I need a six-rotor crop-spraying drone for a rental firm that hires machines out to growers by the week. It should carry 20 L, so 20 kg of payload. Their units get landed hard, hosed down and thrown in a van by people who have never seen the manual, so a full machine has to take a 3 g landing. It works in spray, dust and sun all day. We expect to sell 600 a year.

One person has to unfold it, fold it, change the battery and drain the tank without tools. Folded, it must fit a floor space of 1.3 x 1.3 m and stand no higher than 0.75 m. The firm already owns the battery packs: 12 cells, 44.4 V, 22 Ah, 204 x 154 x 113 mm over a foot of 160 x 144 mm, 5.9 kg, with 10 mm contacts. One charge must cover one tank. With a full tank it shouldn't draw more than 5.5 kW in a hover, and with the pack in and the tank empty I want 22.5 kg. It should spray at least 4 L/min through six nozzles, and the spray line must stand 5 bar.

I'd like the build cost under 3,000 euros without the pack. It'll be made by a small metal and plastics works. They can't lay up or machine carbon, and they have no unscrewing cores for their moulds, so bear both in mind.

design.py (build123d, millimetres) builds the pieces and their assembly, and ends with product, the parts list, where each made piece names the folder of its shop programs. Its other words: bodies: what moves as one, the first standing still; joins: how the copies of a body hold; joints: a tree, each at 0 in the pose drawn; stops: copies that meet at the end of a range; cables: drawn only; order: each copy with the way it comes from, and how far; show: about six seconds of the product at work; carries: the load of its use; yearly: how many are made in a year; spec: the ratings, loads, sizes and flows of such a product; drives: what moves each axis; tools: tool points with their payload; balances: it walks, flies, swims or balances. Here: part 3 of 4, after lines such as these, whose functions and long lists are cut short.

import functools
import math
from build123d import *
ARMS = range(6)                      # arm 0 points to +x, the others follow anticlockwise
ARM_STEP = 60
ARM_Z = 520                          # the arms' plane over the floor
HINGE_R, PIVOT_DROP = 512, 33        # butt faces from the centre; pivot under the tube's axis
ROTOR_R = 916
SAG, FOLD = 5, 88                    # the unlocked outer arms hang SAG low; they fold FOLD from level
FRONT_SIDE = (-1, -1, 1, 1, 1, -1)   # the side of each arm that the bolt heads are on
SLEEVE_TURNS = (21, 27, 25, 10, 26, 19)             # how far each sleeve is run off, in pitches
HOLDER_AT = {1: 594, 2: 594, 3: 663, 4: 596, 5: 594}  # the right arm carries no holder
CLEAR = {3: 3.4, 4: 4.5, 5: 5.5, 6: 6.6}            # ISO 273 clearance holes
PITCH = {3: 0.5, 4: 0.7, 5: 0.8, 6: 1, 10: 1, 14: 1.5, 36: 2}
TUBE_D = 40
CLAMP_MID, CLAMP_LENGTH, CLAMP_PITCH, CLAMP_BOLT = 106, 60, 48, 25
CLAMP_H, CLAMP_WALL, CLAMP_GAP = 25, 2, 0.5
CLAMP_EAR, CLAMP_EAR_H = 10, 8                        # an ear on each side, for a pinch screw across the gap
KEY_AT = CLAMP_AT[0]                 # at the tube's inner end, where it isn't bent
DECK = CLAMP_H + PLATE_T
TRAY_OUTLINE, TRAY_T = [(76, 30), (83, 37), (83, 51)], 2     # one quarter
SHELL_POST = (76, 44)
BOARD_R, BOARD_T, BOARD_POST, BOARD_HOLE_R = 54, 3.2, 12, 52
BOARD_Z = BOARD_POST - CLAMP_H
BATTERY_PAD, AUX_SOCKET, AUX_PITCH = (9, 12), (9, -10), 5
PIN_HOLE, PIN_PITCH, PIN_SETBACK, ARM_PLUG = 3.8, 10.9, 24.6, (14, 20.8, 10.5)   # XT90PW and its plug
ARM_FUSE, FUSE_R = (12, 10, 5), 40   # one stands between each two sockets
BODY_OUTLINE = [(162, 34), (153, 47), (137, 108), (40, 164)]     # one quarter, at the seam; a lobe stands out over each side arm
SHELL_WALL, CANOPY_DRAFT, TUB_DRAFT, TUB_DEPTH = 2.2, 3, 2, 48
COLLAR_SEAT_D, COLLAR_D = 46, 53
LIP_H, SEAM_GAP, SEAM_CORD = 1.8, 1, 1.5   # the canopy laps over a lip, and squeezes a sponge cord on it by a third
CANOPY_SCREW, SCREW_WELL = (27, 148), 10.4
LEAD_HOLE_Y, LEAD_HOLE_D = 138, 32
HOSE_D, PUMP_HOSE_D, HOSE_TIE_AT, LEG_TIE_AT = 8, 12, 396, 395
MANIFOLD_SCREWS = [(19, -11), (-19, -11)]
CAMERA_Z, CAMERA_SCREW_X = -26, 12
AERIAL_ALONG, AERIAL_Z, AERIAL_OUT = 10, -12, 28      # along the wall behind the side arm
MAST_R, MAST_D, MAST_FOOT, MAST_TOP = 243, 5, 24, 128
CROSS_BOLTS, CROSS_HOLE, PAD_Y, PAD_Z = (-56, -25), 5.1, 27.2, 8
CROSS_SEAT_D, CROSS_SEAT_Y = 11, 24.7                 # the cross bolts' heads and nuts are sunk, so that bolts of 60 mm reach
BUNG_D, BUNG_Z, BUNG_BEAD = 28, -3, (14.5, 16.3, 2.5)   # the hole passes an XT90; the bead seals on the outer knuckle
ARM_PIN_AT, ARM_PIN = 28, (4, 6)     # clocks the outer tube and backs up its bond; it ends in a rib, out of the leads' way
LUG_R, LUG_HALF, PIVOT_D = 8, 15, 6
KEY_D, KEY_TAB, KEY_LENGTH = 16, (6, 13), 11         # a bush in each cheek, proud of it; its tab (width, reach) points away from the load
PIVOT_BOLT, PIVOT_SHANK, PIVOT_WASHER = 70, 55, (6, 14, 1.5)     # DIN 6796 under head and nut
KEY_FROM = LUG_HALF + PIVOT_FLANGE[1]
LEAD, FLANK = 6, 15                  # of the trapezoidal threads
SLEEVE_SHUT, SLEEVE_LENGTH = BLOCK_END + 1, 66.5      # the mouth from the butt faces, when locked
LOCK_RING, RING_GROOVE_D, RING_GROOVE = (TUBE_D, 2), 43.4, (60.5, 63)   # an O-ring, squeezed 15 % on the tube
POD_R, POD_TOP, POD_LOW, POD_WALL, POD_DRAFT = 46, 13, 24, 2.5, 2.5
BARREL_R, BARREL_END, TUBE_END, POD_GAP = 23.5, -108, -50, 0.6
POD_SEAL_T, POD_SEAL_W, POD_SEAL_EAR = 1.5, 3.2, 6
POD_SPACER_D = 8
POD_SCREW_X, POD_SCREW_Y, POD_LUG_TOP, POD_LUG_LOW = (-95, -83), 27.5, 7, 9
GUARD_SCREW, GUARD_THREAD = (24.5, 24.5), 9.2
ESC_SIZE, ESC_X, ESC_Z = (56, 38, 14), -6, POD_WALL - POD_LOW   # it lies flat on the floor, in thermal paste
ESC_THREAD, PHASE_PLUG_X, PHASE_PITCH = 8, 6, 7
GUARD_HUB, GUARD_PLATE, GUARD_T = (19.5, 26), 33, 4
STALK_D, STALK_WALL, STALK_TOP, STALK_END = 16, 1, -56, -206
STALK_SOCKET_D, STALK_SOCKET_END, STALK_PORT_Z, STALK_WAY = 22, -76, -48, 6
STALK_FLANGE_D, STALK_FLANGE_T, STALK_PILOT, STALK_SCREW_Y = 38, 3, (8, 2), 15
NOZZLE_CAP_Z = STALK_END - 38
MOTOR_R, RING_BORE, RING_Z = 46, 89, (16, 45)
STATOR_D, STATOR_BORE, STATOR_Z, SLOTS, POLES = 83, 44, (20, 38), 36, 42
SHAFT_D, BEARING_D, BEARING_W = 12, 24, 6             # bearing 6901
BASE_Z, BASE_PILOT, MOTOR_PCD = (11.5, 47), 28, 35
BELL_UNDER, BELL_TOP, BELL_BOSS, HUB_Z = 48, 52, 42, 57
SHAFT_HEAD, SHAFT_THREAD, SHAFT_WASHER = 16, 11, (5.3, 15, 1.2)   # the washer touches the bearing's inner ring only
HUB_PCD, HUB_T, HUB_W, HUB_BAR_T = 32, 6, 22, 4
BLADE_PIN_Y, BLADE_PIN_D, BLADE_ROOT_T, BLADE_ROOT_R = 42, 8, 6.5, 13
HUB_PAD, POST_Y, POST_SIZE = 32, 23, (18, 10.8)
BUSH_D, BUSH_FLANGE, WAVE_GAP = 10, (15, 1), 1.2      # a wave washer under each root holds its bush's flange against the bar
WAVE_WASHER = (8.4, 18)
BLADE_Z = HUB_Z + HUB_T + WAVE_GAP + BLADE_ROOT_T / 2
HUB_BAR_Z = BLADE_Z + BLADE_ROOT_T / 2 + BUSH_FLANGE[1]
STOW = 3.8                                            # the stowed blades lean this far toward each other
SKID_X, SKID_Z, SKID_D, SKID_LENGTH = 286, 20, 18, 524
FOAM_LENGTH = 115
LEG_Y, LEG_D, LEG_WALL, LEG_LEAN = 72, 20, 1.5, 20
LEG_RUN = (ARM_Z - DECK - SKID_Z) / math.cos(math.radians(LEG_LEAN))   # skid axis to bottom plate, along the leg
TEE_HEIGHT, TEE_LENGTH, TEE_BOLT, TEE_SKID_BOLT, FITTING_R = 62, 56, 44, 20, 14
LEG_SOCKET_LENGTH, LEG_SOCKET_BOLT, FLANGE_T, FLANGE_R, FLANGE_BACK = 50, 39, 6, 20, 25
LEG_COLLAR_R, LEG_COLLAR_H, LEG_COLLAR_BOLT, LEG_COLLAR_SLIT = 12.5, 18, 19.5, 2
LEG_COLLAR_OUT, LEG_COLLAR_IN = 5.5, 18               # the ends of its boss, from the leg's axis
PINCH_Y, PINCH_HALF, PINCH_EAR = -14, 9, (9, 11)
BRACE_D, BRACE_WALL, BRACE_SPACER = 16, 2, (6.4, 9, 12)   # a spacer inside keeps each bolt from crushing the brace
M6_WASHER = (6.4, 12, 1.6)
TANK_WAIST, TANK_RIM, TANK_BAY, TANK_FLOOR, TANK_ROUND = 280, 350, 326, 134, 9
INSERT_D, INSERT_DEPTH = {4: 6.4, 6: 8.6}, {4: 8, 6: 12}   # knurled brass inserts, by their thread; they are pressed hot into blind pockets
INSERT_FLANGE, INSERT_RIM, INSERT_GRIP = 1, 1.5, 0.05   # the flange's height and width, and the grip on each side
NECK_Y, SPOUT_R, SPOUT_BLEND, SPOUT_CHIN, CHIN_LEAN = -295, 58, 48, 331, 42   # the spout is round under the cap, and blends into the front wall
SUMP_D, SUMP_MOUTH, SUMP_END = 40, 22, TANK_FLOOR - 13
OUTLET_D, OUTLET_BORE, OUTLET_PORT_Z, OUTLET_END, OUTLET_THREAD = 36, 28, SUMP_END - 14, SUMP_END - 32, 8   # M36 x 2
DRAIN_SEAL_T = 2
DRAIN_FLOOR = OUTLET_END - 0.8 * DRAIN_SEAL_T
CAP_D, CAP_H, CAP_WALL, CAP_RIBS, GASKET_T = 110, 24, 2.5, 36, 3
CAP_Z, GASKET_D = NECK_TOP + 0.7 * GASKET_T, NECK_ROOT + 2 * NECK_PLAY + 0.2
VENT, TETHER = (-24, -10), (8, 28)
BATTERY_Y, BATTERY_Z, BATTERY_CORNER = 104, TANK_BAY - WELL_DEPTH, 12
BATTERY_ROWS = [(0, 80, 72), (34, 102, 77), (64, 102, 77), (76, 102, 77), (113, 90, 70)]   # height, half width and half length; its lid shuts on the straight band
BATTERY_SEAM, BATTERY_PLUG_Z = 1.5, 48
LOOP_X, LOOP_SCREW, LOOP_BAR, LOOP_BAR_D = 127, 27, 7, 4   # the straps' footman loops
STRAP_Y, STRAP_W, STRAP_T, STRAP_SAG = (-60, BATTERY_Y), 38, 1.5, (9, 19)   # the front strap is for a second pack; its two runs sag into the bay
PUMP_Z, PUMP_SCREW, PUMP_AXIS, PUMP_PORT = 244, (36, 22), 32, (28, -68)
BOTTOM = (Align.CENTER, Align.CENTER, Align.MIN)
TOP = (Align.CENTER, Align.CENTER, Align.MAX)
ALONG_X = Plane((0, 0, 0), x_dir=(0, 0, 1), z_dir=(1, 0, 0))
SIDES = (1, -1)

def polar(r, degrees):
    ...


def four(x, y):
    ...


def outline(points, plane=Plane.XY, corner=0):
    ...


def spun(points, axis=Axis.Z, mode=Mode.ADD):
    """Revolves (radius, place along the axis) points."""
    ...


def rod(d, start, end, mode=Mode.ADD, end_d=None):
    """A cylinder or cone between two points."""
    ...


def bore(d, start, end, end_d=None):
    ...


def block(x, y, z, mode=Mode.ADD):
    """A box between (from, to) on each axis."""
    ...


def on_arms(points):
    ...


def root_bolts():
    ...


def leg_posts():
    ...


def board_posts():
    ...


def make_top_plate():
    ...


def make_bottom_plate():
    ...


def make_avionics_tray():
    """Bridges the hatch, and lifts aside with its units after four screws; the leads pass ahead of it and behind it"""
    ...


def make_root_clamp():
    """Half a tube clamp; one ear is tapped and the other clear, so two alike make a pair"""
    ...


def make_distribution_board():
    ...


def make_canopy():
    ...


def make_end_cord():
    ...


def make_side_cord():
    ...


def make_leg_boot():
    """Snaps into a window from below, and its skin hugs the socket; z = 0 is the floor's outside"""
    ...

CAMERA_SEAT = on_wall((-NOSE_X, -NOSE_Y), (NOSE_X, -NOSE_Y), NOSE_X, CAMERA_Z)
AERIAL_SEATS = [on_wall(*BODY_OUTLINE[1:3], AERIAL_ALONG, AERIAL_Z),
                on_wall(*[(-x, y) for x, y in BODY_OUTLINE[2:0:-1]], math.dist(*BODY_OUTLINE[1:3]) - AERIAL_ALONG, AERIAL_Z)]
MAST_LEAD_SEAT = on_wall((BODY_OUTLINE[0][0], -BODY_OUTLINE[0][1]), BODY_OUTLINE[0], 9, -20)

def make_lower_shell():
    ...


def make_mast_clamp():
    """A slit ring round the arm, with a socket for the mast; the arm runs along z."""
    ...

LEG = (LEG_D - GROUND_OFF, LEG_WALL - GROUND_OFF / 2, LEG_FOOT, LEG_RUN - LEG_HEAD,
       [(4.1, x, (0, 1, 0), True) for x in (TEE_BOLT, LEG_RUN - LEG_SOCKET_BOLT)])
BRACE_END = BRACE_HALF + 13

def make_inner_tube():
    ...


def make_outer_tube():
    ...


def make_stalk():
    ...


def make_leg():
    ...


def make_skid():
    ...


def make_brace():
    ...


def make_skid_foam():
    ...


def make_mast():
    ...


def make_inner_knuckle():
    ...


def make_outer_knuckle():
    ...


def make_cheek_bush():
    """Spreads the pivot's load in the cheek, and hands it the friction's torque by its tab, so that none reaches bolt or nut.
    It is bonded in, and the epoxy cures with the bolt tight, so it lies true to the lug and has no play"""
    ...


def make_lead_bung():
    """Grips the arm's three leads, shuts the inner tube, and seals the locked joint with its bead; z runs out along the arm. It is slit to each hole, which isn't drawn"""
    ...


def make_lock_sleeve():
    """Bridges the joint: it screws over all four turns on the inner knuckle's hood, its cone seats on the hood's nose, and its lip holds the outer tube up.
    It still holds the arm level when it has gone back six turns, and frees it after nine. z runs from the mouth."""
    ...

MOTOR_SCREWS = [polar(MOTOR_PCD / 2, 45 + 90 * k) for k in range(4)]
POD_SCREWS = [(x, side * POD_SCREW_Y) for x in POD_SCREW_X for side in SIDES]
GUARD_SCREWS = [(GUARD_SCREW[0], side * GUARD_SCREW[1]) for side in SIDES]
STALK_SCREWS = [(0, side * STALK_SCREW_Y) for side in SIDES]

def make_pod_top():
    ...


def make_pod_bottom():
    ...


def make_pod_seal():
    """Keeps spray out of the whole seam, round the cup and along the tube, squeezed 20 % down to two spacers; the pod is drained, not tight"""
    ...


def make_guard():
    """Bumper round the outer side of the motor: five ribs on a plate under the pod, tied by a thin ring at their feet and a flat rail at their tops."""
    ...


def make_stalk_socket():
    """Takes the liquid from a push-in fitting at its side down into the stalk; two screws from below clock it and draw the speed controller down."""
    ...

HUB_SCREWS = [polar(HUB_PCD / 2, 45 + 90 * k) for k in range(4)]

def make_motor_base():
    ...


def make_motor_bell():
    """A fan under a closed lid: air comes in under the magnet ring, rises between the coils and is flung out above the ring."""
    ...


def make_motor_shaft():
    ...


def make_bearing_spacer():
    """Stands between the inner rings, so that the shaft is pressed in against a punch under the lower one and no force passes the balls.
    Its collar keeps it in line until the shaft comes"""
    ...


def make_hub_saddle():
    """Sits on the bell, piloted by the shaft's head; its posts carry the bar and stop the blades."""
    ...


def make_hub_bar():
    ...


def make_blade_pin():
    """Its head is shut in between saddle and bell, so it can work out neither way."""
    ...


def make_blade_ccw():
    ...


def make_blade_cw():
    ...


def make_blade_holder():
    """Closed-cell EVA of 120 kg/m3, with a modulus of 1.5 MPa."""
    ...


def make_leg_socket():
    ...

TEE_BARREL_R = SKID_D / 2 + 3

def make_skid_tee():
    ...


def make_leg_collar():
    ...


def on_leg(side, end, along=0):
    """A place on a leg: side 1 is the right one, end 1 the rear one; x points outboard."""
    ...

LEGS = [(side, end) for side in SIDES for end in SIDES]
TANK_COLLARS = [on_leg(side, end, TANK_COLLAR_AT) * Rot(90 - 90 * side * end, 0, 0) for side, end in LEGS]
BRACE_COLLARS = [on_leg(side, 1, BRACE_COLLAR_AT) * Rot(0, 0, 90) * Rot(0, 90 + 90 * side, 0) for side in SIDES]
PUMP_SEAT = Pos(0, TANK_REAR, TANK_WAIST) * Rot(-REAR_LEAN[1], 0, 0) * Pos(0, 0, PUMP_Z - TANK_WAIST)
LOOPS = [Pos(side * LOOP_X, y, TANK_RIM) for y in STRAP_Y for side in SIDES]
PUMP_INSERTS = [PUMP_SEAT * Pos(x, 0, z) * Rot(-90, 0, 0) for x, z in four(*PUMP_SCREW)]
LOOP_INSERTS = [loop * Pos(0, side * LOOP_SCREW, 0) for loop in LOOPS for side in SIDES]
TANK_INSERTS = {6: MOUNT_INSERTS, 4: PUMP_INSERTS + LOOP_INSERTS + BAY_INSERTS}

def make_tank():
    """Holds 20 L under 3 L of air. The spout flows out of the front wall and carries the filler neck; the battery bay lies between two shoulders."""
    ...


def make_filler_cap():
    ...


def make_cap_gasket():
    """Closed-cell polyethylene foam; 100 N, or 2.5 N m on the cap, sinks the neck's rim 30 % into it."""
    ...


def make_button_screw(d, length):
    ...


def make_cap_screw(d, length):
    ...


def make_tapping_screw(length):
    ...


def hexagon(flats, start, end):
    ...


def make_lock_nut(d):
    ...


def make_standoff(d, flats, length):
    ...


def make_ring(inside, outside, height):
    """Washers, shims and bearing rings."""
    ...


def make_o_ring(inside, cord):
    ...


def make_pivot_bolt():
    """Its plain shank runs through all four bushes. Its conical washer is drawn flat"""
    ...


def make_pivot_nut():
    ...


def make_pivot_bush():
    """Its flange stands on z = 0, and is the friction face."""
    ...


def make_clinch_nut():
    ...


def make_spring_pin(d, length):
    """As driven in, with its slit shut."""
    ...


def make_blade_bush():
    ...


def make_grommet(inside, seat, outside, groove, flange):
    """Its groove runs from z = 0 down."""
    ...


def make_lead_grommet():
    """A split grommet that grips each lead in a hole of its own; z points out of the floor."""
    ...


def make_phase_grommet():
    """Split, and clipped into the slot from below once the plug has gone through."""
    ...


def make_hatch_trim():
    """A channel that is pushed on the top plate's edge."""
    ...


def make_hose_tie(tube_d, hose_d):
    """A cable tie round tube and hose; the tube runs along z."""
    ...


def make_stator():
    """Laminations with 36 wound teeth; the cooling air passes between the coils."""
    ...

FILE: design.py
def make_magnet_ring():
    with BuildPart() as part:
        with BuildSketch(Plane.XY.offset(STATOR_Z[0])):
            with PolarLocations(STATOR_D / 2 + 2, POLES):
                Rectangle(3, 5)
        extrude(amount=STATOR_Z[1] - STATOR_Z[0])
        spun([(RING_BORE / 2, RING_Z[0]), (MOTOR_R, RING_Z[0]), (MOTOR_R, RING_Z[1]), (RING_BORE / 2, RING_Z[1])])
    return part.part


def make_unit(size, corner=3, sockets=()):
    """A cased electronic unit that stands on z = 0; sockets: (x, y, width, depth) of plug wells in its sides."""
    with BuildPart() as part:
        Box(*size, align=BOTTOM)
        fillet(edges().filter_by(Axis.Z), corner)
        chamfer(faces().sort_by(Axis.Z)[-1].edges(), 1)
        for x, y, width, depth in sockets:
            with Locations((x, y, size[2] / 2)):
                Box(width, depth, 5, mode=Mode.SUBTRACT)
    return part.part


def phase_key(grip=0):
    """The keyed section of the three-pole plug, on top of the speed controller."""
    x, y = 1.5 * PHASE_PITCH + grip, 3.5 + grip
    return outline([(-x, -y), (x, -y), (x, y), (3 - x, y), (-x, y - 3)])


def make_speed_controller():
    """Its base has two tapped holes, and its top the phases' socket; z = 0 is the base, under the rotor's axis."""
    with BuildPart() as part:
        add(Pos(ESC_X, 0, 0) * make_unit(ESC_SIZE))
        for x, y in STALK_SCREWS:
            bore(4, (x, y, 0), (x, y, ESC_THREAD))
        extrude(Pos(PHASE_PLUG_X, 0, ESC_SIZE[2]) * phase_key(), -6, mode=Mode.SUBTRACT)
    return part.part


def make_phase_plug():
    """An angled plug; the stator's three leads leave it toward +y."""
    with BuildPart() as part:
        Box(3 * PHASE_PITCH + 3, 10, 8, align=BOTTOM)
        extrude(phase_key(0.02), -5.5)
    return part.part


def make_push_fitting():
    """Straight push-in fitting for 8 mm hose; its M10 x 1 taper thread (DIN 158) seals in the port and is drawn parallel"""
    with BuildPart() as part:
        hexagon(13, 0, 6)
        spun([(0, -6.5), (5, -6.5), (5, 0), (6.3, 0), (6.3, 17), (5, 17), (5, 19), (7, 19), (7, 21), (0, 21)])
        bore(5, (0, 0, -7), (0, 0, 21))
        bore(8, (0, 0, 8), (0, 0, 21))
    return part.part


def make_nozzle_body():
    """Its collar clamps the stalk over an O-ring; a diaphragm anti-drip valve and strainer stand at its side."""
    with BuildPart() as part:
        spun([(0, STALK_END + 16), (10, STALK_END + 16), (10, STALK_END + 4), (9, STALK_END + 2), (9, STALK_END - 2), (12.5, STALK_END - 2), (12.5, STALK_END - 6),
              (9, STALK_END - 7), (9, NOZZLE_CAP_Z + 6), (12, NOZZLE_CAP_Z + 4), (12, NOZZLE_CAP_Z), (10, NOZZLE_CAP_Z), (10, NOZZLE_CAP_Z - 3),
              (12, NOZZLE_CAP_Z - 3), (12, NOZZLE_CAP_Z - 10), (0, NOZZLE_CAP_Z - 10)])
        valve = STALK_END - 21
        rod(20, (0, 0, valve), (-15, 0, valve))
        rod(28, (-14, 0, valve), (-32, 0, valve))
        rod(15, (-32, 0, valve), (-45, 0, valve))
        block((-31, -15), (-16.5, 16.5), (valve - 2, valve + 2))
        block((-31, -15), (-2, 2), (valve - 15.5, valve + 16.5))
        block((6, 13), (-4, 4), (STALK_END + 7, STALK_END + 15))
        bore(STALK_D, (0, 0, STALK_END + 16), (0, 0, STALK_END))
        bore(6, (0, 0, STALK_END), (0, 0, NOZZLE_CAP_Z - 10))
    return part.part


def make_nozzle_cap():
    """Swivel cap with its flat-fan tip; the fan spreads along x, square to the two wings."""
    z = NOZZLE_CAP_Z
    with BuildPart() as part:
        spun([(10, z), (17, z), (17, z - 6), (15, z - 8), (14, z - 17), (7, z - 20), (5, z - 25), (0.75, z - 25), (0.75, z - 22), (3, z - 20), (3, z - 10), (12, z - 10), (12, z - 3), (10, z - 3)])
        for side in SIDES:
            extrude(outline([(side * 13, z - 3), (side * 23, z - 8), (side * 23, z - 17), (side * 12, z - 17)], Plane.YZ), 1.2, both=True)
        block((-6, 6), (-0.5, 0.5), (z - 25, z - 23.5), Mode.SUBTRACT)
    return part.part


def make_tube_plug(d, wall, depth):
    ribs = d / 2 - wall + 0.04
    with BuildPart() as part:
        spun([(0, -depth), (ribs - 0.6, -depth), (ribs, 1.5 - depth), (ribs, 0), (d / 2, 0), (d / 2 - 1, 2), (0, 2)])
    return part.part


def make_tank_insert(d):
    """z = 0 is the wall's outside. Its knurl and waist, which the melted wall flows into, are left off"""
    r, depth = INSERT_D[d] / 2, INSERT_DEPTH[d]
    with BuildPart() as part:
        spun([(d / 2, -depth), (r - 0.5, -depth), (r, 1 - depth), (r, 0), (r + INSERT_RIM, 0), (r + INSERT_RIM, INSERT_FLANGE), (d / 2, INSERT_FLANGE)])
    return part.part


def make_strap_loop():
    half = STRAP_W / 2 + 1
    with BuildPart() as part:
        with BuildSketch(Plane.XY.offset(INSERT_FLANGE)):
            with Locations((0, LOOP_SCREW), (0, -LOOP_SCREW)):
                Circle(5.5)
        extrude(amount=2)
        for side in SIDES:
            block((-2.5, 2.5), sorted((side * half, side * (half + 2.8))), (INSERT_FLANGE, LOOP_BAR + 2.5))
            bore(CLEAR[4], (0, side * LOOP_SCREW, 0), (0, side * LOOP_SCREW, 4))
        rod(LOOP_BAR_D, (0, -half - 1, LOOP_BAR), (0, half + 1, LOOP_BAR))
    return part.part


STRAP_BAR = (LOOP_X, TANK_RIM + LOOP_BAR)


def strap(side):
    """Webbing of this section, mirrored, and wrapped round a loop's bar at each end."""
    with BuildPart() as part:
        with BuildSketch(Plane.XZ):
            add(side)
            with Locations(STRAP_BAR):
                Circle(LOOP_BAR_D / 2 + STRAP_T + 0.1)
                Circle(LOOP_BAR_D / 2, mode=Mode.SUBTRACT)
            mirror(about=Plane.YZ)
        extrude(amount=STRAP_W / 2, both=True)
    return part.part


def make_battery_strap():
    """Hook-and-loop strap, drawn tight over the battery."""
    (x, z), (height, half, length), r = STRAP_BAR, BATTERY_ROWS[-1], LOOP_BAR_D / 2
    top = BATTERY_Z + height
    return strap(outline([(x + r, z + 0.8), (half - 0.1, top), (0, top), (0, top + STRAP_T), (half + 0.8, top + STRAP_T), (x + r + 1.2, z + 1.6)]))

def make_front_strap():
    """Hook-and-loop strap, closed on itself over the empty part of the bay."""
    x, z = STRAP_BAR
    with BuildSketch() as runs:
        for side, sag in zip(SIDES, STRAP_SAG):
            start = z + side * (LOOP_BAR_D + STRAP_T) / 2
            line = [(x, start), (x - 20, start - sag / 8), (x / 2, start - 0.7 * sag), (0, start - sag)]
            with BuildLine():
                edges = [Spline([(a, b + step * STRAP_T / 2) for a, b in line], tangents=((-1, 0), (-1, 0))) for step in SIDES]
                for end in (0, 1):
                    Line(edges[0] @ end, edges[1] @ end)
            make_face()
    return strap(runs.sketch)


BATTERY_PLUGS = [(side * 12, BATTERY_Y + BATTERY_ROWS[1][2], BATTERY_Z + BATTERY_PLUG_Z) for side in SIDES]


def make_battery():
    """Its case tapers into the bay below, and between the legs above."""
    with BuildPart() as part:
        for z, half, length in BATTERY_ROWS[:2] + BATTERY_ROWS[3:]:
            with BuildSketch(Plane((0, BATTERY_Y, BATTERY_Z + z))):
                RectangleRounded(2 * half, 2 * length, BATTERY_CORNER)
        loft(ruled=True)
        for z, half, length in BATTERY_ROWS[2:4]:     # a groove on each side of the band
            with BuildSketch(Plane((0, BATTERY_Y, BATTERY_Z + z))):
                Rectangle(2 * half + 2, 2 * length + 2)
                RectangleRounded(2 * (half - BATTERY_SEAM), 2 * (length - BATTERY_SEAM), BATTERY_CORNER - BATTERY_SEAM, mode=Mode.SUBTRACT)
            extrude(amount=-BATTERY_SEAM, mode=Mode.SUBTRACT)
        for x, y, z in BATTERY_PLUGS:
            bore(10, (x, y, z), (x, y - 17, z))
    return part.part


def make_battery_plug():
    with BuildPart() as part:
        spun([(0, -16), (5.02, -16), (5.02, 0), (8.5, 0), (8.5, 26), (7, 34), (0, 34)])
    return part.part


def plug_key(grip=0):
    """The keyed section of an XT90; the bevel marks its minus pole."""
    y, top = ARM_PLUG[1] / 2 - 1.2 + grip, ARM_PLUG[2] - 1.2
    return outline([(-y, 1.2), (y, 1.2), (y, top - 3), (y - 3, top), (-y, top)], Plane.YZ)


def make_arm_socket():
    """XT90PW, lying on the board with its mouth toward +x."""
    with BuildPart() as part:
        block((-PIN_SETBACK - 2.5, 0), (-ARM_PLUG[1] / 2, ARM_PLUG[1] / 2), (0, ARM_PLUG[2]))
        extrude(plug_key(), 10.5, dir=(-1, 0, 0), mode=Mode.SUBTRACT)
    return part.part


def make_arm_plug():
    with BuildPart() as part:
        block((0, ARM_PLUG[0]), (-ARM_PLUG[1] / 2, ARM_PLUG[1] / 2), (0, ARM_PLUG[2]))
        extrude(plug_key(0.02), 10, dir=(-1, 0, 0))
    return part.part


PUMP_PORTS = [Pos(side * PUMP_PORT[0], PUMP_AXIS, PUMP_PORT[1]) * Rot(0, 90 * side, 0) for side in SIDES]


def make_pump_fitting():
    """Straight push-in fitting for 12 mm hose, M14 x 1.5."""
    with BuildPart() as part:
        hexagon(19, 0, 5)
        spun([(4, -7), (7, -7), (7, 0), (9.4, 0), (9.4, 14), (7.5, 14), (7.5, 16), (9.5, 16), (9.5, 18), (4, 18)])
        bore(8, (0, 0, 0), (0, 0, 5))
        bore(12, (0, 0, 3), (0, 0, 18))
    return part.part


def make_pump():
    """Diaphragm pump, head down; y = 0 is the tank's wall."""
    with BuildPart() as part:
        rod(50, (0, PUMP_AXIS, -46), (0, PUMP_AXIS, 42))
        fillet(edges().filter_by(GeomType.CIRCLE).sort_by(Axis.Z)[-1], 4)
        with BuildSketch(Plane.XY.offset(-46)):
            with Locations((0, PUMP_AXIS)):
                RectangleRounded(54, 54, 9)
        extrude(amount=-10)
        with BuildSketch(Plane.XY.offset(-56)):
            with Locations((0, PUMP_AXIS)):
                RectangleRounded(44, 46, 8)
        extrude(amount=-36)
        block((-11, 11), (PUMP_AXIS - 12, PUMP_AXIS + 12), (-104, -92))
        rod(19, (-PUMP_PORT[0], PUMP_AXIS, PUMP_PORT[1]), (PUMP_PORT[0], PUMP_AXIS, PUMP_PORT[1]))
        block((-22, 22), (4, 14), (-34, 34))
        for x, z in four(*PUMP_SCREW):
            block(sorted((x / 2, x)), (4, 7), (z - 8, z + 8))
            rod(16, (x, INSERT_FLANGE, z), (x, 9, z))
            bore(CLEAR[4], (x, 0, z), (x, 9, z))
        for angle in (90, 210, 330):                   # wells for the end cap's screws
            x, y = polar(14, angle)
            bore(6, (x, PUMP_AXIS + y, 38), (x, PUMP_AXIS + y, 42))
        for x, y in four(16, 17):                      # the valve cover's screw heads
            rod(6, (x, PUMP_AXIS + y, -92), (x, PUMP_AXIS + y, -94))
        for x in (-8, 0, 8):                           # ribs on the head
            block((x - 1.5, x + 1.5), (PUMP_AXIS + 22, PUMP_AXIS + 25), (-88, -56))
        bore(32, (0, PUMP_AXIS, -24), (0, PUMP_AXIS, 28))
        bore(6.05, (0, PUMP_AXIS, -44), (0, PUMP_AXIS, 36))
        bore(3.5, (0, PUMP_AXIS, 36), (0, PUMP_AXIS, 42))
        bore(26, (0, PUMP_AXIS, -54), (0, PUMP_AXIS, -44))
        for port in PUMP_PORTS:
            bore(14, port.position, (port * Pos(0, 0, -9)).position)
            bore(8, port.position, (port * Pos(0, 0, -PUMP_PORT[0])).position)
    return part.part


def make_pump_rotor():
    """Armature, shaft and the eccentric that rocks the diaphragm's three pistons."""
    with BuildPart() as part:
        rod(6, (0, PUMP_AXIS, -48), (0, PUMP_AXIS, 35.9))
        rod(31, (0, PUMP_AXIS, -23.9), (0, PUMP_AXIS, 27.9))
        rod(18, (2.5, PUMP_AXIS, -52), (2.5, PUMP_AXIS, -45))
    return part.part


def make_outlet():
    """Spin-weld sump outlet: the liquid falls into the strainer, and leaves round it by a push-in port for 12 mm hose."""
    z, r = SUMP_END, OUTLET_D / 2
    with BuildPart() as part:
        spun([(SUMP_D / 2, z + 6), (SUMP_D / 2 + 3.5, z + 6), (SUMP_D / 2 + 3.5, z - 3), (r, z - 4), (r, OUTLET_END), (0, OUTLET_END), (0, z), (SUMP_D / 2, z)])
        rod(18, (0, 0, OUTLET_PORT_Z), (0, r + 18, OUTLET_PORT_Z))
        bore(SUMP_MOUTH + 0.2, (0, 0, z), (0, 0, OUTLET_END))
        bore(OUTLET_BORE, (0, 0, z - 3), (0, 0, OUTLET_END))
        bore(9, (0, 0, OUTLET_PORT_Z), (0, r, OUTLET_PORT_Z))
        bore(PUMP_HOSE_D, (0, r, OUTLET_PORT_Z), (0, r + 18, OUTLET_PORT_Z))
    return part.part


def make_drain_cap():
    """Screws off by hand, brings the strainer with it, and lets the tank run empty."""
    r, top = OUTLET_D / 2, OUTLET_END + OUTLET_THREAD
    with BuildPart() as part:
        spun([(0, DRAIN_FLOOR), (r, DRAIN_FLOOR), (r, top), (r + 3, top), (r + 3, DRAIN_FLOOR - 2.5), (0, DRAIN_FLOOR - 2.5)])
        for k in range(12):
            rod(4, (*polar(r + 3, 30 * k), DRAIN_FLOOR - 2.5), (*polar(r + 3, 30 * k), top))
        rod(SUMP_MOUTH - 2, (0, 0, DRAIN_FLOOR), (0, 0, DRAIN_FLOOR + 4))
    return part.part


def make_strainer():
    """A cage on the cap's spigot; the mesh in its windows is left off"""
    with BuildPart() as part:
        rod(SUMP_MOUTH, (0, 0, DRAIN_FLOOR), (0, 0, SUMP_END - 0.5))
        bore(SUMP_MOUTH - 2.04, (0, 0, DRAIN_FLOOR), (0, 0, SUMP_END))
        with Locations((0, 0, (DRAIN_FLOOR + SUMP_END) / 2)):
            for turn in (0, 90):
                Box(SUMP_D, 12, SUMP_END - DRAIN_FLOOR - 10, rotation=(0, 0, turn), mode=Mode.SUBTRACT)
    return part.part


MANIFOLD_R, MANIFOLD_H = 40, 20


def make_manifold():
    """One push-in port of 12 mm and six of 8 mm; it hangs from z = 0."""
    z = -MANIFOLD_H / 2
    with BuildPart() as part:
        Cylinder(MANIFOLD_R - 12, MANIFOLD_H, align=TOP)
        ports = [(8, k * ARM_STEP) for k in ARMS] + [(12, 90)]
        for d, a in ports:
            rod(d + 5, (*polar(20, a), z), (*polar(MANIFOLD_R, a), z))
        bore(30, (0, 0, z - 6.5), (0, 0, z + 6.5))
        for d, a in ports:
            bore(d, (*polar(MANIFOLD_R - 14, a), z), (*polar(MANIFOLD_R, a), z))
            bore(d - 3, (*polar(10, a), z), (*polar(MANIFOLD_R, a), z))
        for x, y in MANIFOLD_SCREWS:
            bore(3.9, (x, y, 0), (x, y, -MANIFOLD_H))
    return part.part


def make_vent_plug():
    with BuildPart() as part:
        with BuildSketch(Plane.XY.offset(CAP_WALL)):
            with Locations(VENT, TETHER):
                Circle(9)
            SlotCenterPoint([(a + b) / 2 for a, b in zip(VENT, TETHER)], TETHER, 5)
            with Locations((VENT[0] - 8, VENT[1] - 8)):
                Circle(4)
        extrude(amount=2)
        rod(14, (*VENT, CAP_WALL), (*VENT, CAP_WALL + 8), end_d=11)
        bore(10.4, (*VENT, CAP_WALL), (*VENT, CAP_WALL + 3))
        bore(1.5, (*VENT, CAP_WALL), (*VENT, CAP_WALL + 8))
        bore(6.6, (*TETHER, CAP_WALL), (*TETHER, CAP_WALL + 3))
    return part.part


LAMP_X, LAMP_Y, LAMP_D, CAMERA_DEPTH = 36, -7, 16, 27


def make_camera():
    """Nose unit with camera and two lamps; z points ahead."""
    with BuildPart() as part:
        extrude(outline([(-51, -20), (51, -20), (51, 6), (42, 19), (-42, 19), (-51, 6)], corner=6), CAMERA_DEPTH)
        chamfer(faces().sort_by(Axis.Z)[-1].edges(), 2.5)
        block((-24, 24), (10, 22), (2, CAMERA_DEPTH - 4))
        for z in (8, 15):                              # grooves between the ribs on top
            block((-24, 24), (20, 22), (z, z + 2), Mode.SUBTRACT)
        with BuildSketch(Plane.XY.offset(CAMERA_DEPTH)):   # sunk front panel, which leaves a bezel round each lens
            with Locations((0, LAMP_Y)):
                SlotCenterToCenter(2 * LAMP_X, LAMP_D + 3)
                with GridLocations(LAMP_X, 0, 3, 1):
                    Circle(LAMP_D / 2 + 2, mode=Mode.SUBTRACT)
        extrude(amount=-1, mode=Mode.SUBTRACT)
        for x in (-LAMP_X, 0, LAMP_X):
            bore(LAMP_D, (x, LAMP_Y, CAMERA_DEPTH - 2), (x, LAMP_Y, CAMERA_DEPTH))
        for side in SIDES:
            bore(3, (side * CAMERA_SCREW_X, 0, 0), (side * CAMERA_SCREW_X, 0, 8))
    return part.part


def make_lens(d):
    with BuildPart() as part:
        spun([(0, 0), (d / 2, 0), (d / 2, 2), (d / 3, 3.4), (0, 4)])
    return part.part


def make_aerial():
    """Whip aerial on a bulkhead elbow; z points out of the wall."""
    with BuildPart() as part:
        rod(6, (0, 0, -8), (0, 0, 0))
        rod(10, (0, 0, 0), (0, 0, AERIAL_OUT))
        rod(11, (0, 7, AERIAL_OUT), (0, -30, AERIAL_OUT))
        rod(10, (0, -30, AERIAL_OUT), (0, -118, AERIAL_OUT), end_d=7)
    return part.part


def make_antenna():
    with BuildPart() as part:
        Cylinder(31, 13, align=BOTTOM)
        fillet(edges().filter_by(GeomType.CIRCLE), 5.5)
        spun([(21, 12.4), (22, 12.4), (22, 13), (21, 13)], mode=Mode.SUBTRACT)
        bore(MAST_D + 0.1, (0, 0, 0), (0, 0, 6))
    return part.part


# ================================================================ places
FLIP = Rot(180, 0, 0)
CENTRE = Pos(0, 0, ARM_Z)
INNER = [CENTRE * Rot(0, 0, k * ARM_STEP) for k in ARMS]
HINGE = [arm * Pos(HINGE_R, 0, 0) for arm in INNER]
OUTER = [arm * Pos(HINGE_R, 0, -PIVOT_DROP) * Rot(0, SAG, 0) * Pos(-HINGE_R, 0, PIVOT_DROP) for arm in INNER]
SLEEVES = [arm * Pos(HINGE_R + SLEEVE_SHUT + turns * LEAD, 0, 0) * ALONG_X.location for arm, turns in zip(OUTER, SLEEVE_TURNS)]
MOTOR = [arm * Pos(ROTOR_R, 0, 0) for arm in OUTER]
BLADE_PINS = [motor * Pos(0, side * BLADE_PIN_Y, 0) for motor in MOTOR for side in SIDES]
BLADES = [pin * Pos(0, 0, BLADE_Z) * Rot(0, 0, 180 + SIDES[k % 2] * STOW) for k, pin in enumerate(BLADE_PINS)]
ROOT_CLAMPS = [arm * Pos(CLAMP_MID, 0, 0) * turn for turn in (FLIP, Location()) for arm in INNER]
BOARD = CENTRE * Pos(0, 0, BOARD_Z)
ARM_SOCKETS = [arm * Pos(BOARD_R, 0, BOARD_Z + BOARD_T) for arm in INNER]
MAST_CLAMP = INNER[0] * Pos(MAST_R, 0, 0) * Plane.YZ.location
CAMERA = CENTRE * CAMERA_SEAT
CAP = Pos(0, NECK_Y, CAP_Z)
MANIFOLD = CENTRE * Pos(0, 0, -TUB_DEPTH)
UP_LEG = Rot(0, -90, 0)
TEES = [on_leg(side, end) * Rot(0, 0, 90 - 90 * side * end) for side, end in LEGS]
SKIDS = [on_leg(side, 0) * Rot(0, 0, 90) for side in SIDES]
BRACE_AT = Pos(0, LEG_Y + LEG_COLLAR_IN + BRACE_D / 2, (BRACE_COLLARS[0] * Pos(0, LEG_COLLAR_BOLT, 0)).position.Z)
NOZZLE_CAPS = [motor * Rot(0, 0, -k * ARM_STEP) for k, motor in enumerate(MOTOR)]   # every fan stands across the track
LEG_TIE = on_leg(1, 1, LEG_TIE_AT)
# avionics on the tray, and the pump's driver on the top plate: size and place; all sockets face ahead or aft
TRAY_TOP = DECK + TRAY_T
CONTROLLER, POWER_MODULE, RECEIVER = ((72, 48, 16), (0, 0, TRAY_TOP)), ((34, 40, 14), (-58, 0, TRAY_TOP)), ((34, 40, 14), (58, 0, TRAY_TOP))
PUMP_DRIVER = ((26, 36, 10), (0, 96, DECK))


def across(place, side, half):
    """Seats for a bolt's head and nut on both sides of a place, the head toward side * y."""
    return place * Pos(0, side * half, 0) * Rot(-90 * side, 0, 0), place * Pos(0, -side * half, 0) * Rot(90 * side, 0, 0)


CROSS_SEATS = [across(HINGE[k] * Pos(x, 0, 0), FRONT_SIDE[k], CROSS_SEAT_Y) for k in ARMS for x in CROSS_BOLTS]
PIVOT_SEATS = [across(HINGE[k] * Pos(0, 0, -PIVOT_DROP), FRONT_SIDE[k], KEY_FROM + KEY_LENGTH) for k in ARMS]
COLLAR_SEATS = [collar * Pos(LEG_COLLAR_OUT, LEG_COLLAR_BOLT, 0) * Rot(0, 90, 0) for collar in TANK_COLLARS + BRACE_COLLARS]
BRACE_NUTS = [seat * Pos(0, 0, -LEG_COLLAR_OUT - LEG_COLLAR_IN - BRACE_D) * FLIP for seat in COLLAR_SEATS[4:]]
CORD = CENTRE * Pos(0, 0, LIP_H + SEAM_GAP - SEAM_CORD)
CORD_OVER = Pos(0, 0, SEAM_CORD) * FLIP
LEG_SEATS = ([across(on_leg(side, end, LEG_RUN - LEG_SOCKET_BOLT), side * end, FITTING_R - 0.02) for side, end in LEGS]
             + [across(tee * Pos(0, 0, TEE_BOLT), 1, FITTING_R - 0.5) for tee in TEES])
SKID_SEATS = [across(tee * Pos(0, TEE_SKID_BOLT, 0) * Rot(0, 0, 90), -side * end, TEE_BARREL_R) for tee, (side, end) in zip(TEES, LEGS)]


def on_deck(unit):
    return CENTRE * Pos(unit[1])


def make_avionics(unit, socket):
    size = unit[0]
    return make_unit(size, 3, [(0, side * size[1] / 2, socket, 4) for side in SIDES])


if __name__ == "__main__":
    def copies(piece, places):
        return [place * piece for place in places]

    def at_motors(points, z, turn=Location()):
        return [motor * Pos(x, y, z) * turn for motor in MOTOR for x, y in points]

    def at_centre(points, z, turn=Location()):
        return [CENTRE * Pos(x, y, z) * turn for x, y in points]

    AXIS = [(0, 0)]
    BEARINGS = [motor * Pos(0, 0, z) for motor in MOTOR for z in (BASE_Z[0], BASE_Z[1] - BEARING_W)]
    assembly = Compound(children=[
        CENTRE * Pos(0, 0, -DECK) * make_bottom_plate(),  # Bottom plate-1
        CENTRE * Pos(0, 0, CLAMP_H) * make_top_plate(),  # Top plate-1
        *copies(make_hatch_trim(), [CENTRE * Pos(0, 0, CLAMP_H) * Rot(0, 0, 90 * side) for side in SIDES]),  # Hatch trim
        CENTRE * Pos(0, 0, DECK) * make_avionics_tray(),  # Avionics tray-1
        *copies(make_root_clamp(), ROOT_CLAMPS),  # Root clamp
        *copies(make_button_screw(4, 16), [half * Pos(0, CLAMP_BOLT, CLAMP_EAR_H) for half in ROOT_CLAMPS]),  # Clamp screw
        *copies(make_button_screw(4, 10), at_centre(on_arms([(KEY_AT, 0)]), DECK)),  # Key screw
        *copies(make_button_screw(5, 60), at_centre(root_bolts(), DECK)),  # Root bolt
        *copies(make_clinch_nut(), at_centre(root_bolts(), -DECK, FLIP)),  # Root nut
        *copies(make_standoff(5, 8, 2 * CLAMP_H), at_centre(leg_posts(), -CLAMP_H)),  # Leg standoff
        *copies(make_button_screw(5, 12), at_centre(leg_posts(), DECK)),  # Leg standoff screw
        *copies(make_standoff(4, 7, 2 * CLAMP_H), at_centre(four(*SHELL_POST), -CLAMP_H)),  # Shell standoff
        *copies(make_button_screw(4, 12), at_centre(four(*SHELL_POST), TRAY_TOP) + at_centre(four(*SHELL_POST), -DECK - 2.5, FLIP)),  # Shell screw
        BOARD * make_distribution_board(),  # Distribution board-1
        *copies(make_standoff(3, 5.5, BOARD_POST), at_centre(board_posts(), -CLAMP_H)),  # Board post
        *copies(make_button_screw(3, 8), at_centre(board_posts(), -DECK, FLIP) + at_centre(board_posts(), BOARD_Z + BOARD_T)),  # Board screw
        *copies(make_arm_socket(), ARM_SOCKETS),  # Arm socket
        *copies(make_arm_plug(), ARM_SOCKETS),  # Arm plug
        *copies(make_unit(ARM_FUSE, 1.5), [BOARD * Rot(0, 0, (k + 0.5) * ARM_STEP) * Pos(FUSE_R, 0, BOARD_T) for k in ARMS]),  # Arm fuse
        *copies(make_unit((10.2, 5.2, 18), 1.2), [BOARD * Pos(side * AUX_SOCKET[0], AUX_SOCKET[1], BOARD_T) for side in SIDES]),  # Auxiliary plug
        on_deck(CONTROLLER) * make_avionics(CONTROLLER, 62),  # Flight controller-1
        on_deck(POWER_MODULE) * make_avionics(POWER_MODULE, 20),  # Power module-1
        on_deck(RECEIVER) * make_avionics(RECEIVER, 20),  # Receiver-1
        on_deck(PUMP_DRIVER) * make_avionics(PUMP_DRIVER, 18),  # Pump driver-1
        CENTRE * make_canopy(),  # Canopy-1
        CENTRE * make_lower_shell(),  # Lower shell-1
        *copies(make_end_cord(), [CORD, CORD * CORD_OVER]),  # End cord
        *copies(make_side_cord(), [CORD * Rot(0, 0, turn) * over for turn in (0, 180) for over in (Location(), CORD_OVER)]),  # Side cord
        CENTRE * MAST_LEAD_SEAT * make_grommet(3.5, 6.5, 12, SHELL_WALL, 1.5),  # Antenna grommet-1
        *copies(make_tapping_screw(16), at_centre(four(*CANOPY_SCREW), -3, FLIP)),  # Canopy screw
        *copies(make_grommet(TUBE_D, COLLAR_SEAT_D, COLLAR_D, 3.6, 3), [arm * Pos(BODY_OUTLINE[0][0], 0, 0) * ALONG_X.location for arm in INNER]),  # Root collar
        *copies(make_leg_boot(), [CENTRE * Pos(0, (end - side) * LEG_Y, -TUB_DEPTH) * Rot(0, 0, 90 - 90 * side) for side, end in LEGS]),  # Leg boot
        CENTRE * Pos(0, LEAD_HOLE_Y, -TUB_DEPTH) * FLIP * make_lead_grommet(),  # Lead grommet-1
        CAMERA * make_camera(),  # Camera-1
        *copies(make_lens(LAMP_D), [CAMERA * Pos(side * LAMP_X, LAMP_Y, CAMERA_DEPTH - 2) for side in SIDES]),  # Lamp
        CAMERA * Pos(0, LAMP_Y, CAMERA_DEPTH - 2) * make_lens(LAMP_D),  # Camera lens-1
        *copies(make_button_screw(3, 8), [CAMERA * Pos(side * CAMERA_SCREW_X, 0, -SHELL_WALL) * FLIP for side in SIDES]),  # Camera screw
        *copies(make_aerial(), [CENTRE * seat for seat in AERIAL_SEATS]),  # Aerial
        *copies(make_standoff(6, 10, 3.2), [CENTRE * seat * Pos(0, 0, -SHELL_WALL) * FLIP for seat in AERIAL_SEATS]),  # Aerial nut
        MAST_CLAMP * make_mast_clamp(),  # Mast clamp-1
        MAST_CLAMP * Pos(-4.5, -27, 0) * Rot(0, -90, 0) * make_button_screw(3, 16),  # Mast screw-1
        MAST_CLAMP * Pos(4.5, -27, 0) * Rot(0, 90, 0) * make_lock_nut(3),  # Mast nut-1
        INNER[0] * Pos(MAST_R, 0, 0) * UP_LEG * make_mast(),  # Mast-1
        INNER[0] * Pos(MAST_R, 0, MAST_TOP) * make_antenna(),  # Satellite antenna-1

        *copies(make_inner_tube(), INNER),  # Inner tube
        *copies(make_hose_tie(TUBE_D, HOSE_D), [arm * Pos(HOSE_TIE_AT, 0, 0) * Plane.YZ.location for arm in INNER]),  # Hose tie
        *copies(make_inner_knuckle(), HINGE),  # Inner knuckle
        *copies(make_button_screw(5, 60), [head for head, nut in CROSS_SEATS]),  # Knuckle bolt
        *copies(make_ring(5.3, 10, 1), [nut for head, nut in CROSS_SEATS]),  # Knuckle washer
        *copies(make_lock_nut(5), [nut * Pos(0, 0, 1) for head, nut in CROSS_SEATS]),  # Knuckle nut
        *copies(make_pivot_bolt(), [head for head, nut in PIVOT_SEATS]),  # Pivot bolt
        *copies(make_pivot_nut(), [nut for head, nut in PIVOT_SEATS]),  # Pivot nut
        *copies(make_cheek_bush(), [seat for hinge in HINGE for seat in across(hinge * Pos(0, 0, -PIVOT_DROP), 1, KEY_FROM)]),  # Cheek bush
        *copies(make_pivot_bush(), [seat for arm in OUTER for seat in across(arm * Pos(HINGE_R, 0, -PIVOT_DROP), 1, LUG_HALF)]),  # Pivot bush
        *copies(make_lead_bung(), [hinge * Pos(0, 0, BUNG_Z) * ALONG_X.location for hinge in HINGE]),  # Lead bung
        *copies(make_outer_knuckle(), [arm * Pos(HINGE_R, 0, 0) for arm in OUTER]),  # Outer knuckle
        *copies(make_outer_tube(), OUTER),  # Outer tube
        *copies(make_spring_pin(*ARM_PIN), [arm * Pos(HINGE_R + ARM_PIN_AT, 0, TUBE_D / 2 - 0.1) * FLIP for arm in OUTER]),  # Arm pin
        *copies(make_lock_sleeve(), SLEEVES),  # Lock sleeve
        *copies(make_o_ring(*LOCK_RING), [sleeve * Pos(0, 0, sum(RING_GROOVE) / 2) for sleeve in SLEEVES]),  # Lock ring
        *copies(make_blade_holder(), [OUTER[k] * Pos(x, 0, 0) * Plane.YZ.location for k, x in HOLDER_AT.items()]),  # Blade holder

        *copies(make_pod_top(), MOTOR),  # Pod top
        *copies(make_pod_bottom(), MOTOR),  # Pod bottom
        *copies(make_pod_seal(), at_motors(AXIS, -POD_SEAL_T / 2)),  # Pod seal
        *copies(make_ring(4.1, POD_SPACER_D, 2 * POD_GAP), at_motors(GUARD_SCREWS, -POD_GAP)),  # Pod spacer
        *copies(make_phase_grommet(), MOTOR),  # Phase grommet
        *copies(make_button_screw(4, 16), at_motors(POD_SCREWS, POD_LUG_TOP)),  # Pod screw
        *copies(make_speed_controller(), at_motors(AXIS, ESC_Z)),  # Speed controller
        *copies(make_phase_plug(), at_motors([(PHASE_PLUG_X, 0)], ESC_Z + ESC_SIZE[2])),  # Phase plug
        *copies(make_guard(), MOTOR),  # Guard
        *copies(make_button_screw(4, 35), at_motors(GUARD_SCREWS, -POD_LOW - GUARD_T, FLIP)),  # Guard screw
        *copies(make_stalk_socket(), MOTOR),  # Stalk socket
        *copies(make_button_screw(4, 12), at_motors(STALK_SCREWS, -POD_LOW - STALK_FLANGE_T, FLIP)),  # Stalk screw
        *copies(make_push_fitting(), at_motors([(-STALK_SOCKET_D / 2, 0)], STALK_PORT_Z, Rot(0, -90, 0))),  # Hose fitting
        *copies(make_stalk(), at_motors(AXIS, STALK_END, UP_LEG)),  # Stalk
        *copies(make_nozzle_body(), MOTOR),  # Nozzle body
        *copies(make_nozzle_cap(), NOZZLE_CAPS),  # Nozzle cap

        *copies(make_motor_base(), MOTOR),  # Motor base
        *copies(make_cap_screw(4, 12), at_motors(MOTOR_SCREWS, POD_TOP - POD_WALL, FLIP)),  # Motor screw
        *copies(make_stator(), MOTOR),  # Stator
        *copies(make_ring(16.3, BEARING_D, BEARING_W), BEARINGS),  # Bearing outer ring
        *copies(make_ring(SHAFT_D, 15.8, BEARING_W), BEARINGS),  # Bearing inner ring
        *copies(make_bearing_spacer(), MOTOR),  # Bearing spacer
        *copies(make_motor_shaft(), MOTOR),  # Motor shaft
        *copies(make_ring(SHAFT_D + 0.1, 15.5, BELL_UNDER - BASE_Z[1]), at_motors(AXIS, BASE_Z[1])),  # Shaft shim
        *copies(make_ring(*SHAFT_WASHER), at_motors(AXIS, BASE_Z[0], FLIP)),  # Shaft washer
        *copies(make_button_screw(5, 10), at_motors(AXIS, BASE_Z[0] - SHAFT_WASHER[2], FLIP)),  # Shaft screw
        *copies(make_motor_bell(), MOTOR),  # Motor bell
        *copies(make_magnet_ring(), MOTOR),  # Magnet ring
        *copies(make_hub_saddle(), at_motors(AXIS, HUB_Z)),  # Hub saddle
        *copies(make_button_screw(3, 12), at_motors(HUB_SCREWS, HUB_Z + HUB_T)),  # Hub screw
        *copies(make_blade_pin(), BLADE_PINS),  # Blade pin
        *copies(make_ring(*WAVE_WASHER, WAVE_GAP), [pin * Pos(0, 0, HUB_Z + HUB_T) for pin in BLADE_PINS]),  # Blade washer
        *copies(make_blade_ccw(), [blade for k, blade in enumerate(BLADES) if k // 2 % 2 == 0]),  # Blade CCW
        *copies(make_blade_cw(), [blade for k, blade in enumerate(BLADES) if k // 2 % 2 == 1]),  # Blade CW
        *copies(make_blade_bush(), BLADES),  # Blade bush
        *copies(make_hub_bar(), at_motors(AXIS, HUB_BAR_Z)),  # Hub bar
        *copies(make_button_screw(5, 16), at_motors([(0, POST_Y), (0, -POST_Y)], HUB_BAR_Z + HUB_BAR_T)),  # Hub bar screw

        *copies(make_leg_socket(), [on_leg(side, end, LEG_RUN) for side, end in LEGS]),  # Leg socket
        *copies(make_cap_screw(5, 20), at_centre(leg_posts(), -DECK - FLANGE_T, FLIP)),  # Leg socket screw
        *copies(make_leg(), [on_leg(side, end) * UP_LEG for side, end in LEGS]),  # Leg
        *copies(make_skid_tee(), TEES),  # Skid tee
        *copies(make_button_screw(4, 35), [head for head, nut in LEG_SEATS]),  # Leg bolt
        *copies(make_lock_nut(4), [nut for head, nut in LEG_SEATS]),  # Leg nut

        *copies(make_skid(), SKIDS),  # Skid
        *copies(make_button_screw(4, 30), [head for head, nut in SKID_SEATS]),  # Skid bolt
        *copies(make_lock_nut(4), [nut for head, nut in SKID_SEATS]),  # Skid nut
        *copies(make_skid_foam(), [skid * Pos(x, 0, 0) for skid in SKIDS for x in (-SKID_LENGTH / 2, SKID_LENGTH / 2 - FOAM_LENGTH)]),  # Skid foam
        *copies(make_tube_plug(SKID_D, LEG_WALL, 12), [skid * Pos(end * SKID_LENGTH / 2, 0, 0) * Rot(0, 90 * end, 0) for skid in SKIDS for end in (-1, 1)]),  # Skid plug
        *copies(make_leg_collar(), TANK_COLLARS + BRACE_COLLARS),  # Leg collar
        *copies(make_button_screw(4, 20), [collar * Pos(PINCH_HALF, PINCH_Y, 0) * Rot(0, 90, 0) for collar in TANK_COLLARS + BRACE_COLLARS]),  # Collar screw
        *copies(make_ring(*M6_WASHER), COLLAR_SEATS),  # Collar washer
        LEG_TIE * Rot(0, 0, 180) * make_hose_tie(LEG[0], PUMP_HOSE_D),  # Leg tie-1
        *copies(make_button_screw(6, 35), [seat * Pos(0, 0, M6_WASHER[2]) for seat in COLLAR_SEATS[:4]]),  # Tank bolt
        BRACE_AT * make_brace(),  # Brace-1
        *copies(make_tube_plug(BRACE_D, BRACE_WALL, 8), [BRACE_AT * Pos(side * BRACE_END, 0, 0) * Rot(0, 90 * side, 0) for side in SIDES]),  # Brace plug
        *copies(make_button_screw(6, 50), [seat * Pos(0, 0, M6_WASHER[2]) for seat in COLLAR_SEATS[4:]]),  # Brace bolt
        *copies(make_ring(*BRACE_SPACER), [seat * FLIP for seat in BRACE_NUTS]),  # Brace spacer
        *copies(make_lock_nut(6), BRACE_NUTS),  # Brace nut

        Location() * make_tank(),  # Tank-1
        *copies(make_tank_insert(6), TANK_INSERTS[6]),  # Mount insert
        *copies(make_tank_insert(4), TANK_INSERTS[4]),  # Tank insert
        CAP * make_filler_cap(),  # Filler cap-1
        CAP * Pos(0, 0, -GASKET_T) * make_cap_gasket(),  # Cap gasket-1
        CAP * make_vent_plug(),  # Vent plug-1
        Location() * make_outlet(),  # Outlet-1
        Location() * make_drain_cap(),  # Drain cap-1
        Location() * make_strainer(),  # Strainer-1
        Pos(0, 0, DRAIN_FLOOR) * make_ring(OUTLET_BORE - 1, OUTLET_D + 0.1, DRAIN_SEAL_T),  # Drain seal-1
        PUMP_SEAT * make_pump(),  # Pump-1
        PUMP_SEAT * make_pump_rotor(),  # Pump rotor-1
        *copies(make_pump_fitting(), [PUMP_SEAT * port for port in PUMP_PORTS]),  # Pump fitting
        *copies(make_button_screw(4, 16), [seat * Pos(0, 0, 9) for seat in PUMP_INSERTS]),  # Pump screw
        MANIFOLD * make_manifold(),  # Manifold-1
        *copies(make_tapping_screw(32), at_centre(MANIFOLD_SCREWS, -TUB_DEPTH - MANIFOLD_H, FLIP)),  # Manifold screw
        *copies(make_strap_loop(), LOOPS),  # Strap loop
        *copies(make_button_screw(4, 10), [seat * Pos(0, 0, INSERT_FLANGE + 2) for seat in LOOP_INSERTS]),  # Loop screw
        Location() * make_battery(),  # Battery-1
        Pos(0, STRAP_Y[0], 0) * make_front_strap(),  # Front strap-1
        Pos(0, STRAP_Y[1], 0) * make_battery_strap(),  # Battery strap-1
        Pos(BATTERY_PLUGS[0]) * Rot(-90, 0, 0) * make_battery_plug(),  # Plus plug-1
        Pos(BATTERY_PLUGS[1]) * Rot(-90, 0, 0) * make_battery_plug(),  # Minus plug-1
    ])


# ================================================================ product
def made(name, material, finish, **more):
    return {name: {"folder": name.lower().replace(" ", "_"), "material": material, "finish": finish, **more}}


def standard(name, size, finish="stainless steel"):
    return {name: {"bought": size, "finish": finish}}


def bought(name, what, material, finish, grams, **more):
    return {name: {"bought": what, "material": material, "finish": finish, "grams": grams, **more}}


def thread(male, d, start, end):
    return {"male": male, "d": d, "pitch": PITCH[d], "from": list(start), "to": list(end)}


def named(piece, count, group=0):
    """The copies of a piece in one group: an arm's, a leg's."""
    return [f"{piece}-{group * count + k + 1}" for k in range(count)]


def one(piece, k):
    return f"{piece}-{k + 1}"


def spot(place, x=0, y=0, z=0):
    return [round(v, 3) for v in (place * Pos(x, y, z)).position]


def way(place, x=0, y=0, z=0):
    return [round(v, 6) for v in ((place * Pos(x, y, z)).position - place.position).normalized()]


def blade(k, side):
    return one("Blade CW" if k % 2 else "Blade CCW", k // 2 * 2 + side)


LAMINATE, NYLON, ALLOY, HARD_ALLOY, CASTING = "phenolic laminate", "PA6-GF30", "aluminium 6061-T6", "aluminium 7075-T6", "aluminium A380"
CARBON, BLACK, RED = "#26272a anodised", "#1d1d1f plastic", "#e60f23 plastic"
ANODISED, COATED, WHITE = "#1b1b1d anodised", "#1b1b1d paint", "#e4e4e8 plastic"
HOLDERS = {k: one("Blade holder", n) for n, k in enumerate(HOLDER_AT)}
PUMP = "diaphragm pump with DC motor 48 V 60 W, 5 L/min, 5 bar"
BATTERY_PLUG = "plug with a 10 mm contact, 200 A, 450 A for 10 s"
NOSE_UNIT = "nose camera with two LED lamps 12 V 6 W"
NOZZLE = "spray nozzle with clamp collar for 16 mm tube, anti-drip valve, strainer, swivel cap and flat-fan tip 110-02"
MOTOR_KIT = "frameless outrunner motor 8318, 36 slots 42 poles, 100 rpm/V, 48 V 1600 W, 3 kW peak"

pieces = {
    **made("Bottom plate", ALLOY, CARBON), **made("Top plate", ALLOY, CARBON), **made("Avionics tray", LAMINATE, BLACK),
    **made("Root clamp", CASTING, "aluminium", threads=[thread(False, 4, (0, -CLAMP_BOLT, CLAMP_GAP), (0, -CLAMP_BOLT, CLAMP_EAR_H))]),
    **made("Distribution board", "FR4", "green plastic"),
    **made("Canopy", "ASA", RED), **made("Lower shell", "ASA", RED), **made("Leg boot", "rubber EPDM", "black rubber"),
    **made("Mast clamp", "PA12", BLACK), **made("Mast", LAMINATE, BLACK),
    **made("Inner tube", HARD_ALLOY, CARBON), **made("Outer tube", HARD_ALLOY, CARBON),
    **made("Inner knuckle", NYLON, BLACK), **made("Outer knuckle", CASTING, COATED), **made("Lock sleeve", NYLON, BLACK),
    **made("Cheek bush", "sintered stainless steel", "blackened steel"), **made("Lead bung", "rubber EPDM", "black rubber"),
    **made("Blade holder", "foam", "#202020 rubber"),
    **made("Pod top", CASTING, COATED, threads=[thread(False, 4, (x, y, 0), (x, y, GUARD_THREAD)) for x, y in GUARD_SCREWS]),
    **made("Pod bottom", CASTING, COATED), **made("Pod seal", "rubber EPDM", "black rubber"), **made("Guard", NYLON, BLACK),
    **made("Stalk socket", ALLOY, ANODISED), **made("Stalk", ALLOY, ANODISED),
    **made("Motor base", ALLOY, ANODISED), **made("Motor bell", ALLOY, ANODISED), **made("Motor shaft", "stainless steel 420", "stainless steel"),
    **made("Bearing spacer", ALLOY, "aluminium"), **made("Hub saddle", HARD_ALLOY, ANODISED), **made("Hub bar", HARD_ALLOY, ANODISED),
    **made("Blade pin", "stainless steel 303", "blackened steel"),
    **made("Blade CCW", NYLON, "#25272b plastic"), **made("Blade CW", NYLON, "#25272b plastic"),
    **made("Leg socket", CASTING, COATED), **made("Leg", HARD_ALLOY, CARBON), **made("Skid tee", NYLON, BLACK), **made("Skid", HARD_ALLOY, CARBON),
    **made("Skid foam", "foam", "#202020 rubber"), **made("Brace", ALLOY, ANODISED),
    **made("Leg collar", CASTING, COATED, threads=[thread(False, 4, (0, PINCH_Y, 0), (-PINCH_HALF, PINCH_Y, 0))]),
    **made("Tank", "HDPE", WHITE), **made("Filler cap", "PP", "#0a55c8 plastic"),
    **made("Cap gasket", "foam", "black rubber"),

    # every screw in a metal thread takes medium thread locker; every nut has a nylon insert, but for the self-clinching ones and the aerials', which take locker too
    **standard("Key screw", "ISO7380 M4x10"), **standard("Clamp screw", "ISO7380 M4x16"), **standard("Root bolt", "ISO7380 M5x60"), **standard("Root nut", "CLINCH M5"),
    **standard("Leg standoff screw", "ISO7380 M5x12"), **standard("Shell screw", "ISO7380 M4x12"), **standard("Board screw", "ISO7380 M3x8"),
    **standard("Canopy screw", "TAPPING 3.5x16"), **standard("Camera screw", "ISO7380 M3x8"),
    **standard("Mast screw", "ISO7380 M3x16"), **standard("Mast nut", "ISO10511 M3"),
    **standard("Knuckle bolt", "ISO7380 M5x60"), **standard("Knuckle washer", "ISO7089 M5"), **standard("Knuckle nut", "ISO7040 M5"),
    **standard("Lock ring", "ORING 40x2", "black rubber"),
    **standard("Pod screw", "ISO7380 M4x16"), **standard("Guard screw", "ISO7380 M4x35"), **standard("Stalk screw", "ISO7380 M4x12"),
    **standard("Motor screw", "ISO4762 M4x12"), **standard("Shaft screw", "ISO7380 M5x10 with thread locker"),
    **standard("Bearing outer ring", "BEARING 6901"), **standard("Bearing inner ring", "BEARING 6901"),   # sealed on both sides
    **standard("Hub screw", "ISO7380 M3x12"), **standard("Hub bar screw", "ISO7380 M5x16"),
    **standard("Leg socket screw", "ISO4762 M5x20"), **standard("Leg bolt", "ISO7380 M4x35"), **standard("Leg nut", "ISO10511 M4"),
    **standard("Skid bolt", "ISO7380 M4x30"), **standard("Skid nut", "ISO10511 M4"),
    **standard("Tank bolt", "ISO7380 M6x35"), **standard("Brace bolt", "ISO7380 M6x50"), **standard("Brace nut", "ISO7040 M6"),   # 4 N m
    **standard("Collar screw", "ISO7380 M4x20"), **standard("Collar washer", "ISO7089 M6"),                                        # 1.2 N m
    **standard("Pump screw", "ISO7380 M4x16"), **standard("Loop screw", "ISO7380 M4x10"), **standard("Manifold screw", "TAPPING 3.5x32"),

    **bought("Leg standoff", "hexagon standoff M5 x 50, female", "aluminium", "#b01818 paint", 5, threads=[thread(False, 5, (0, 0, 0), (0, 0, 2 * CLAMP_H))]),
    **bought("Shell standoff", "hexagon standoff M4 x 50, female", "aluminium", "#b01818 paint", 4, threads=[thread(False, 4, (0, 0, 0), (0, 0, 2 * CLAMP_H))]),
    **bought("Pivot bolt", "button head screw M6 x 70 with a plain shank of 55, class 10.9, with captive conical spring washer", "steel", "zinc steel", 18,
             threads=[thread(True, 6, (0, 0, PIVOT_WASHER[2] - PIVOT_SHANK), (0, 0, PIVOT_WASHER[2] - PIVOT_BOLT))]),
    **bought("Pivot nut", "nylon-insert nut M6, class 10, with captive conical spring washer", "steel", "zinc steel", 4,
             threads=[thread(False, 6, (0, 0, PIVOT_WASHER[2]), (0, 0, PIVOT_WASHER[2] + 7))]),
    **bought("Pivot bush", "flanged plain bush 6 x 10 x 10, flange 16 x 2, solid and run dry", "bronze", "bronze", 6.5),
    **bought("Brace spacer", "spacer sleeve 6.4 x 9 x 12", "aluminium", "aluminium", 1),
    **bought("Arm pin", "spring pin ISO 8752, 4 x 6", "stainless steel", "blackened steel", 0.4),
    **bought("Shaft washer", "large washer ISO 7093, 5.3 x 15 x 1.2", "stainless steel", "stainless steel", 1.5),
    **bought("Blade washer", "single-wave spring washer 8.4 x 18 x 0.5, free height 1.7, 80 N at 1.2", "stainless spring steel 301", "stainless steel", 0.8),   # drawn as a ring of its fitted height
    **bought("Blade bush", "flanged plain bush 8 x 10 x 7.5, flange 15 x 1", "bronze", "bronze", 2.5),
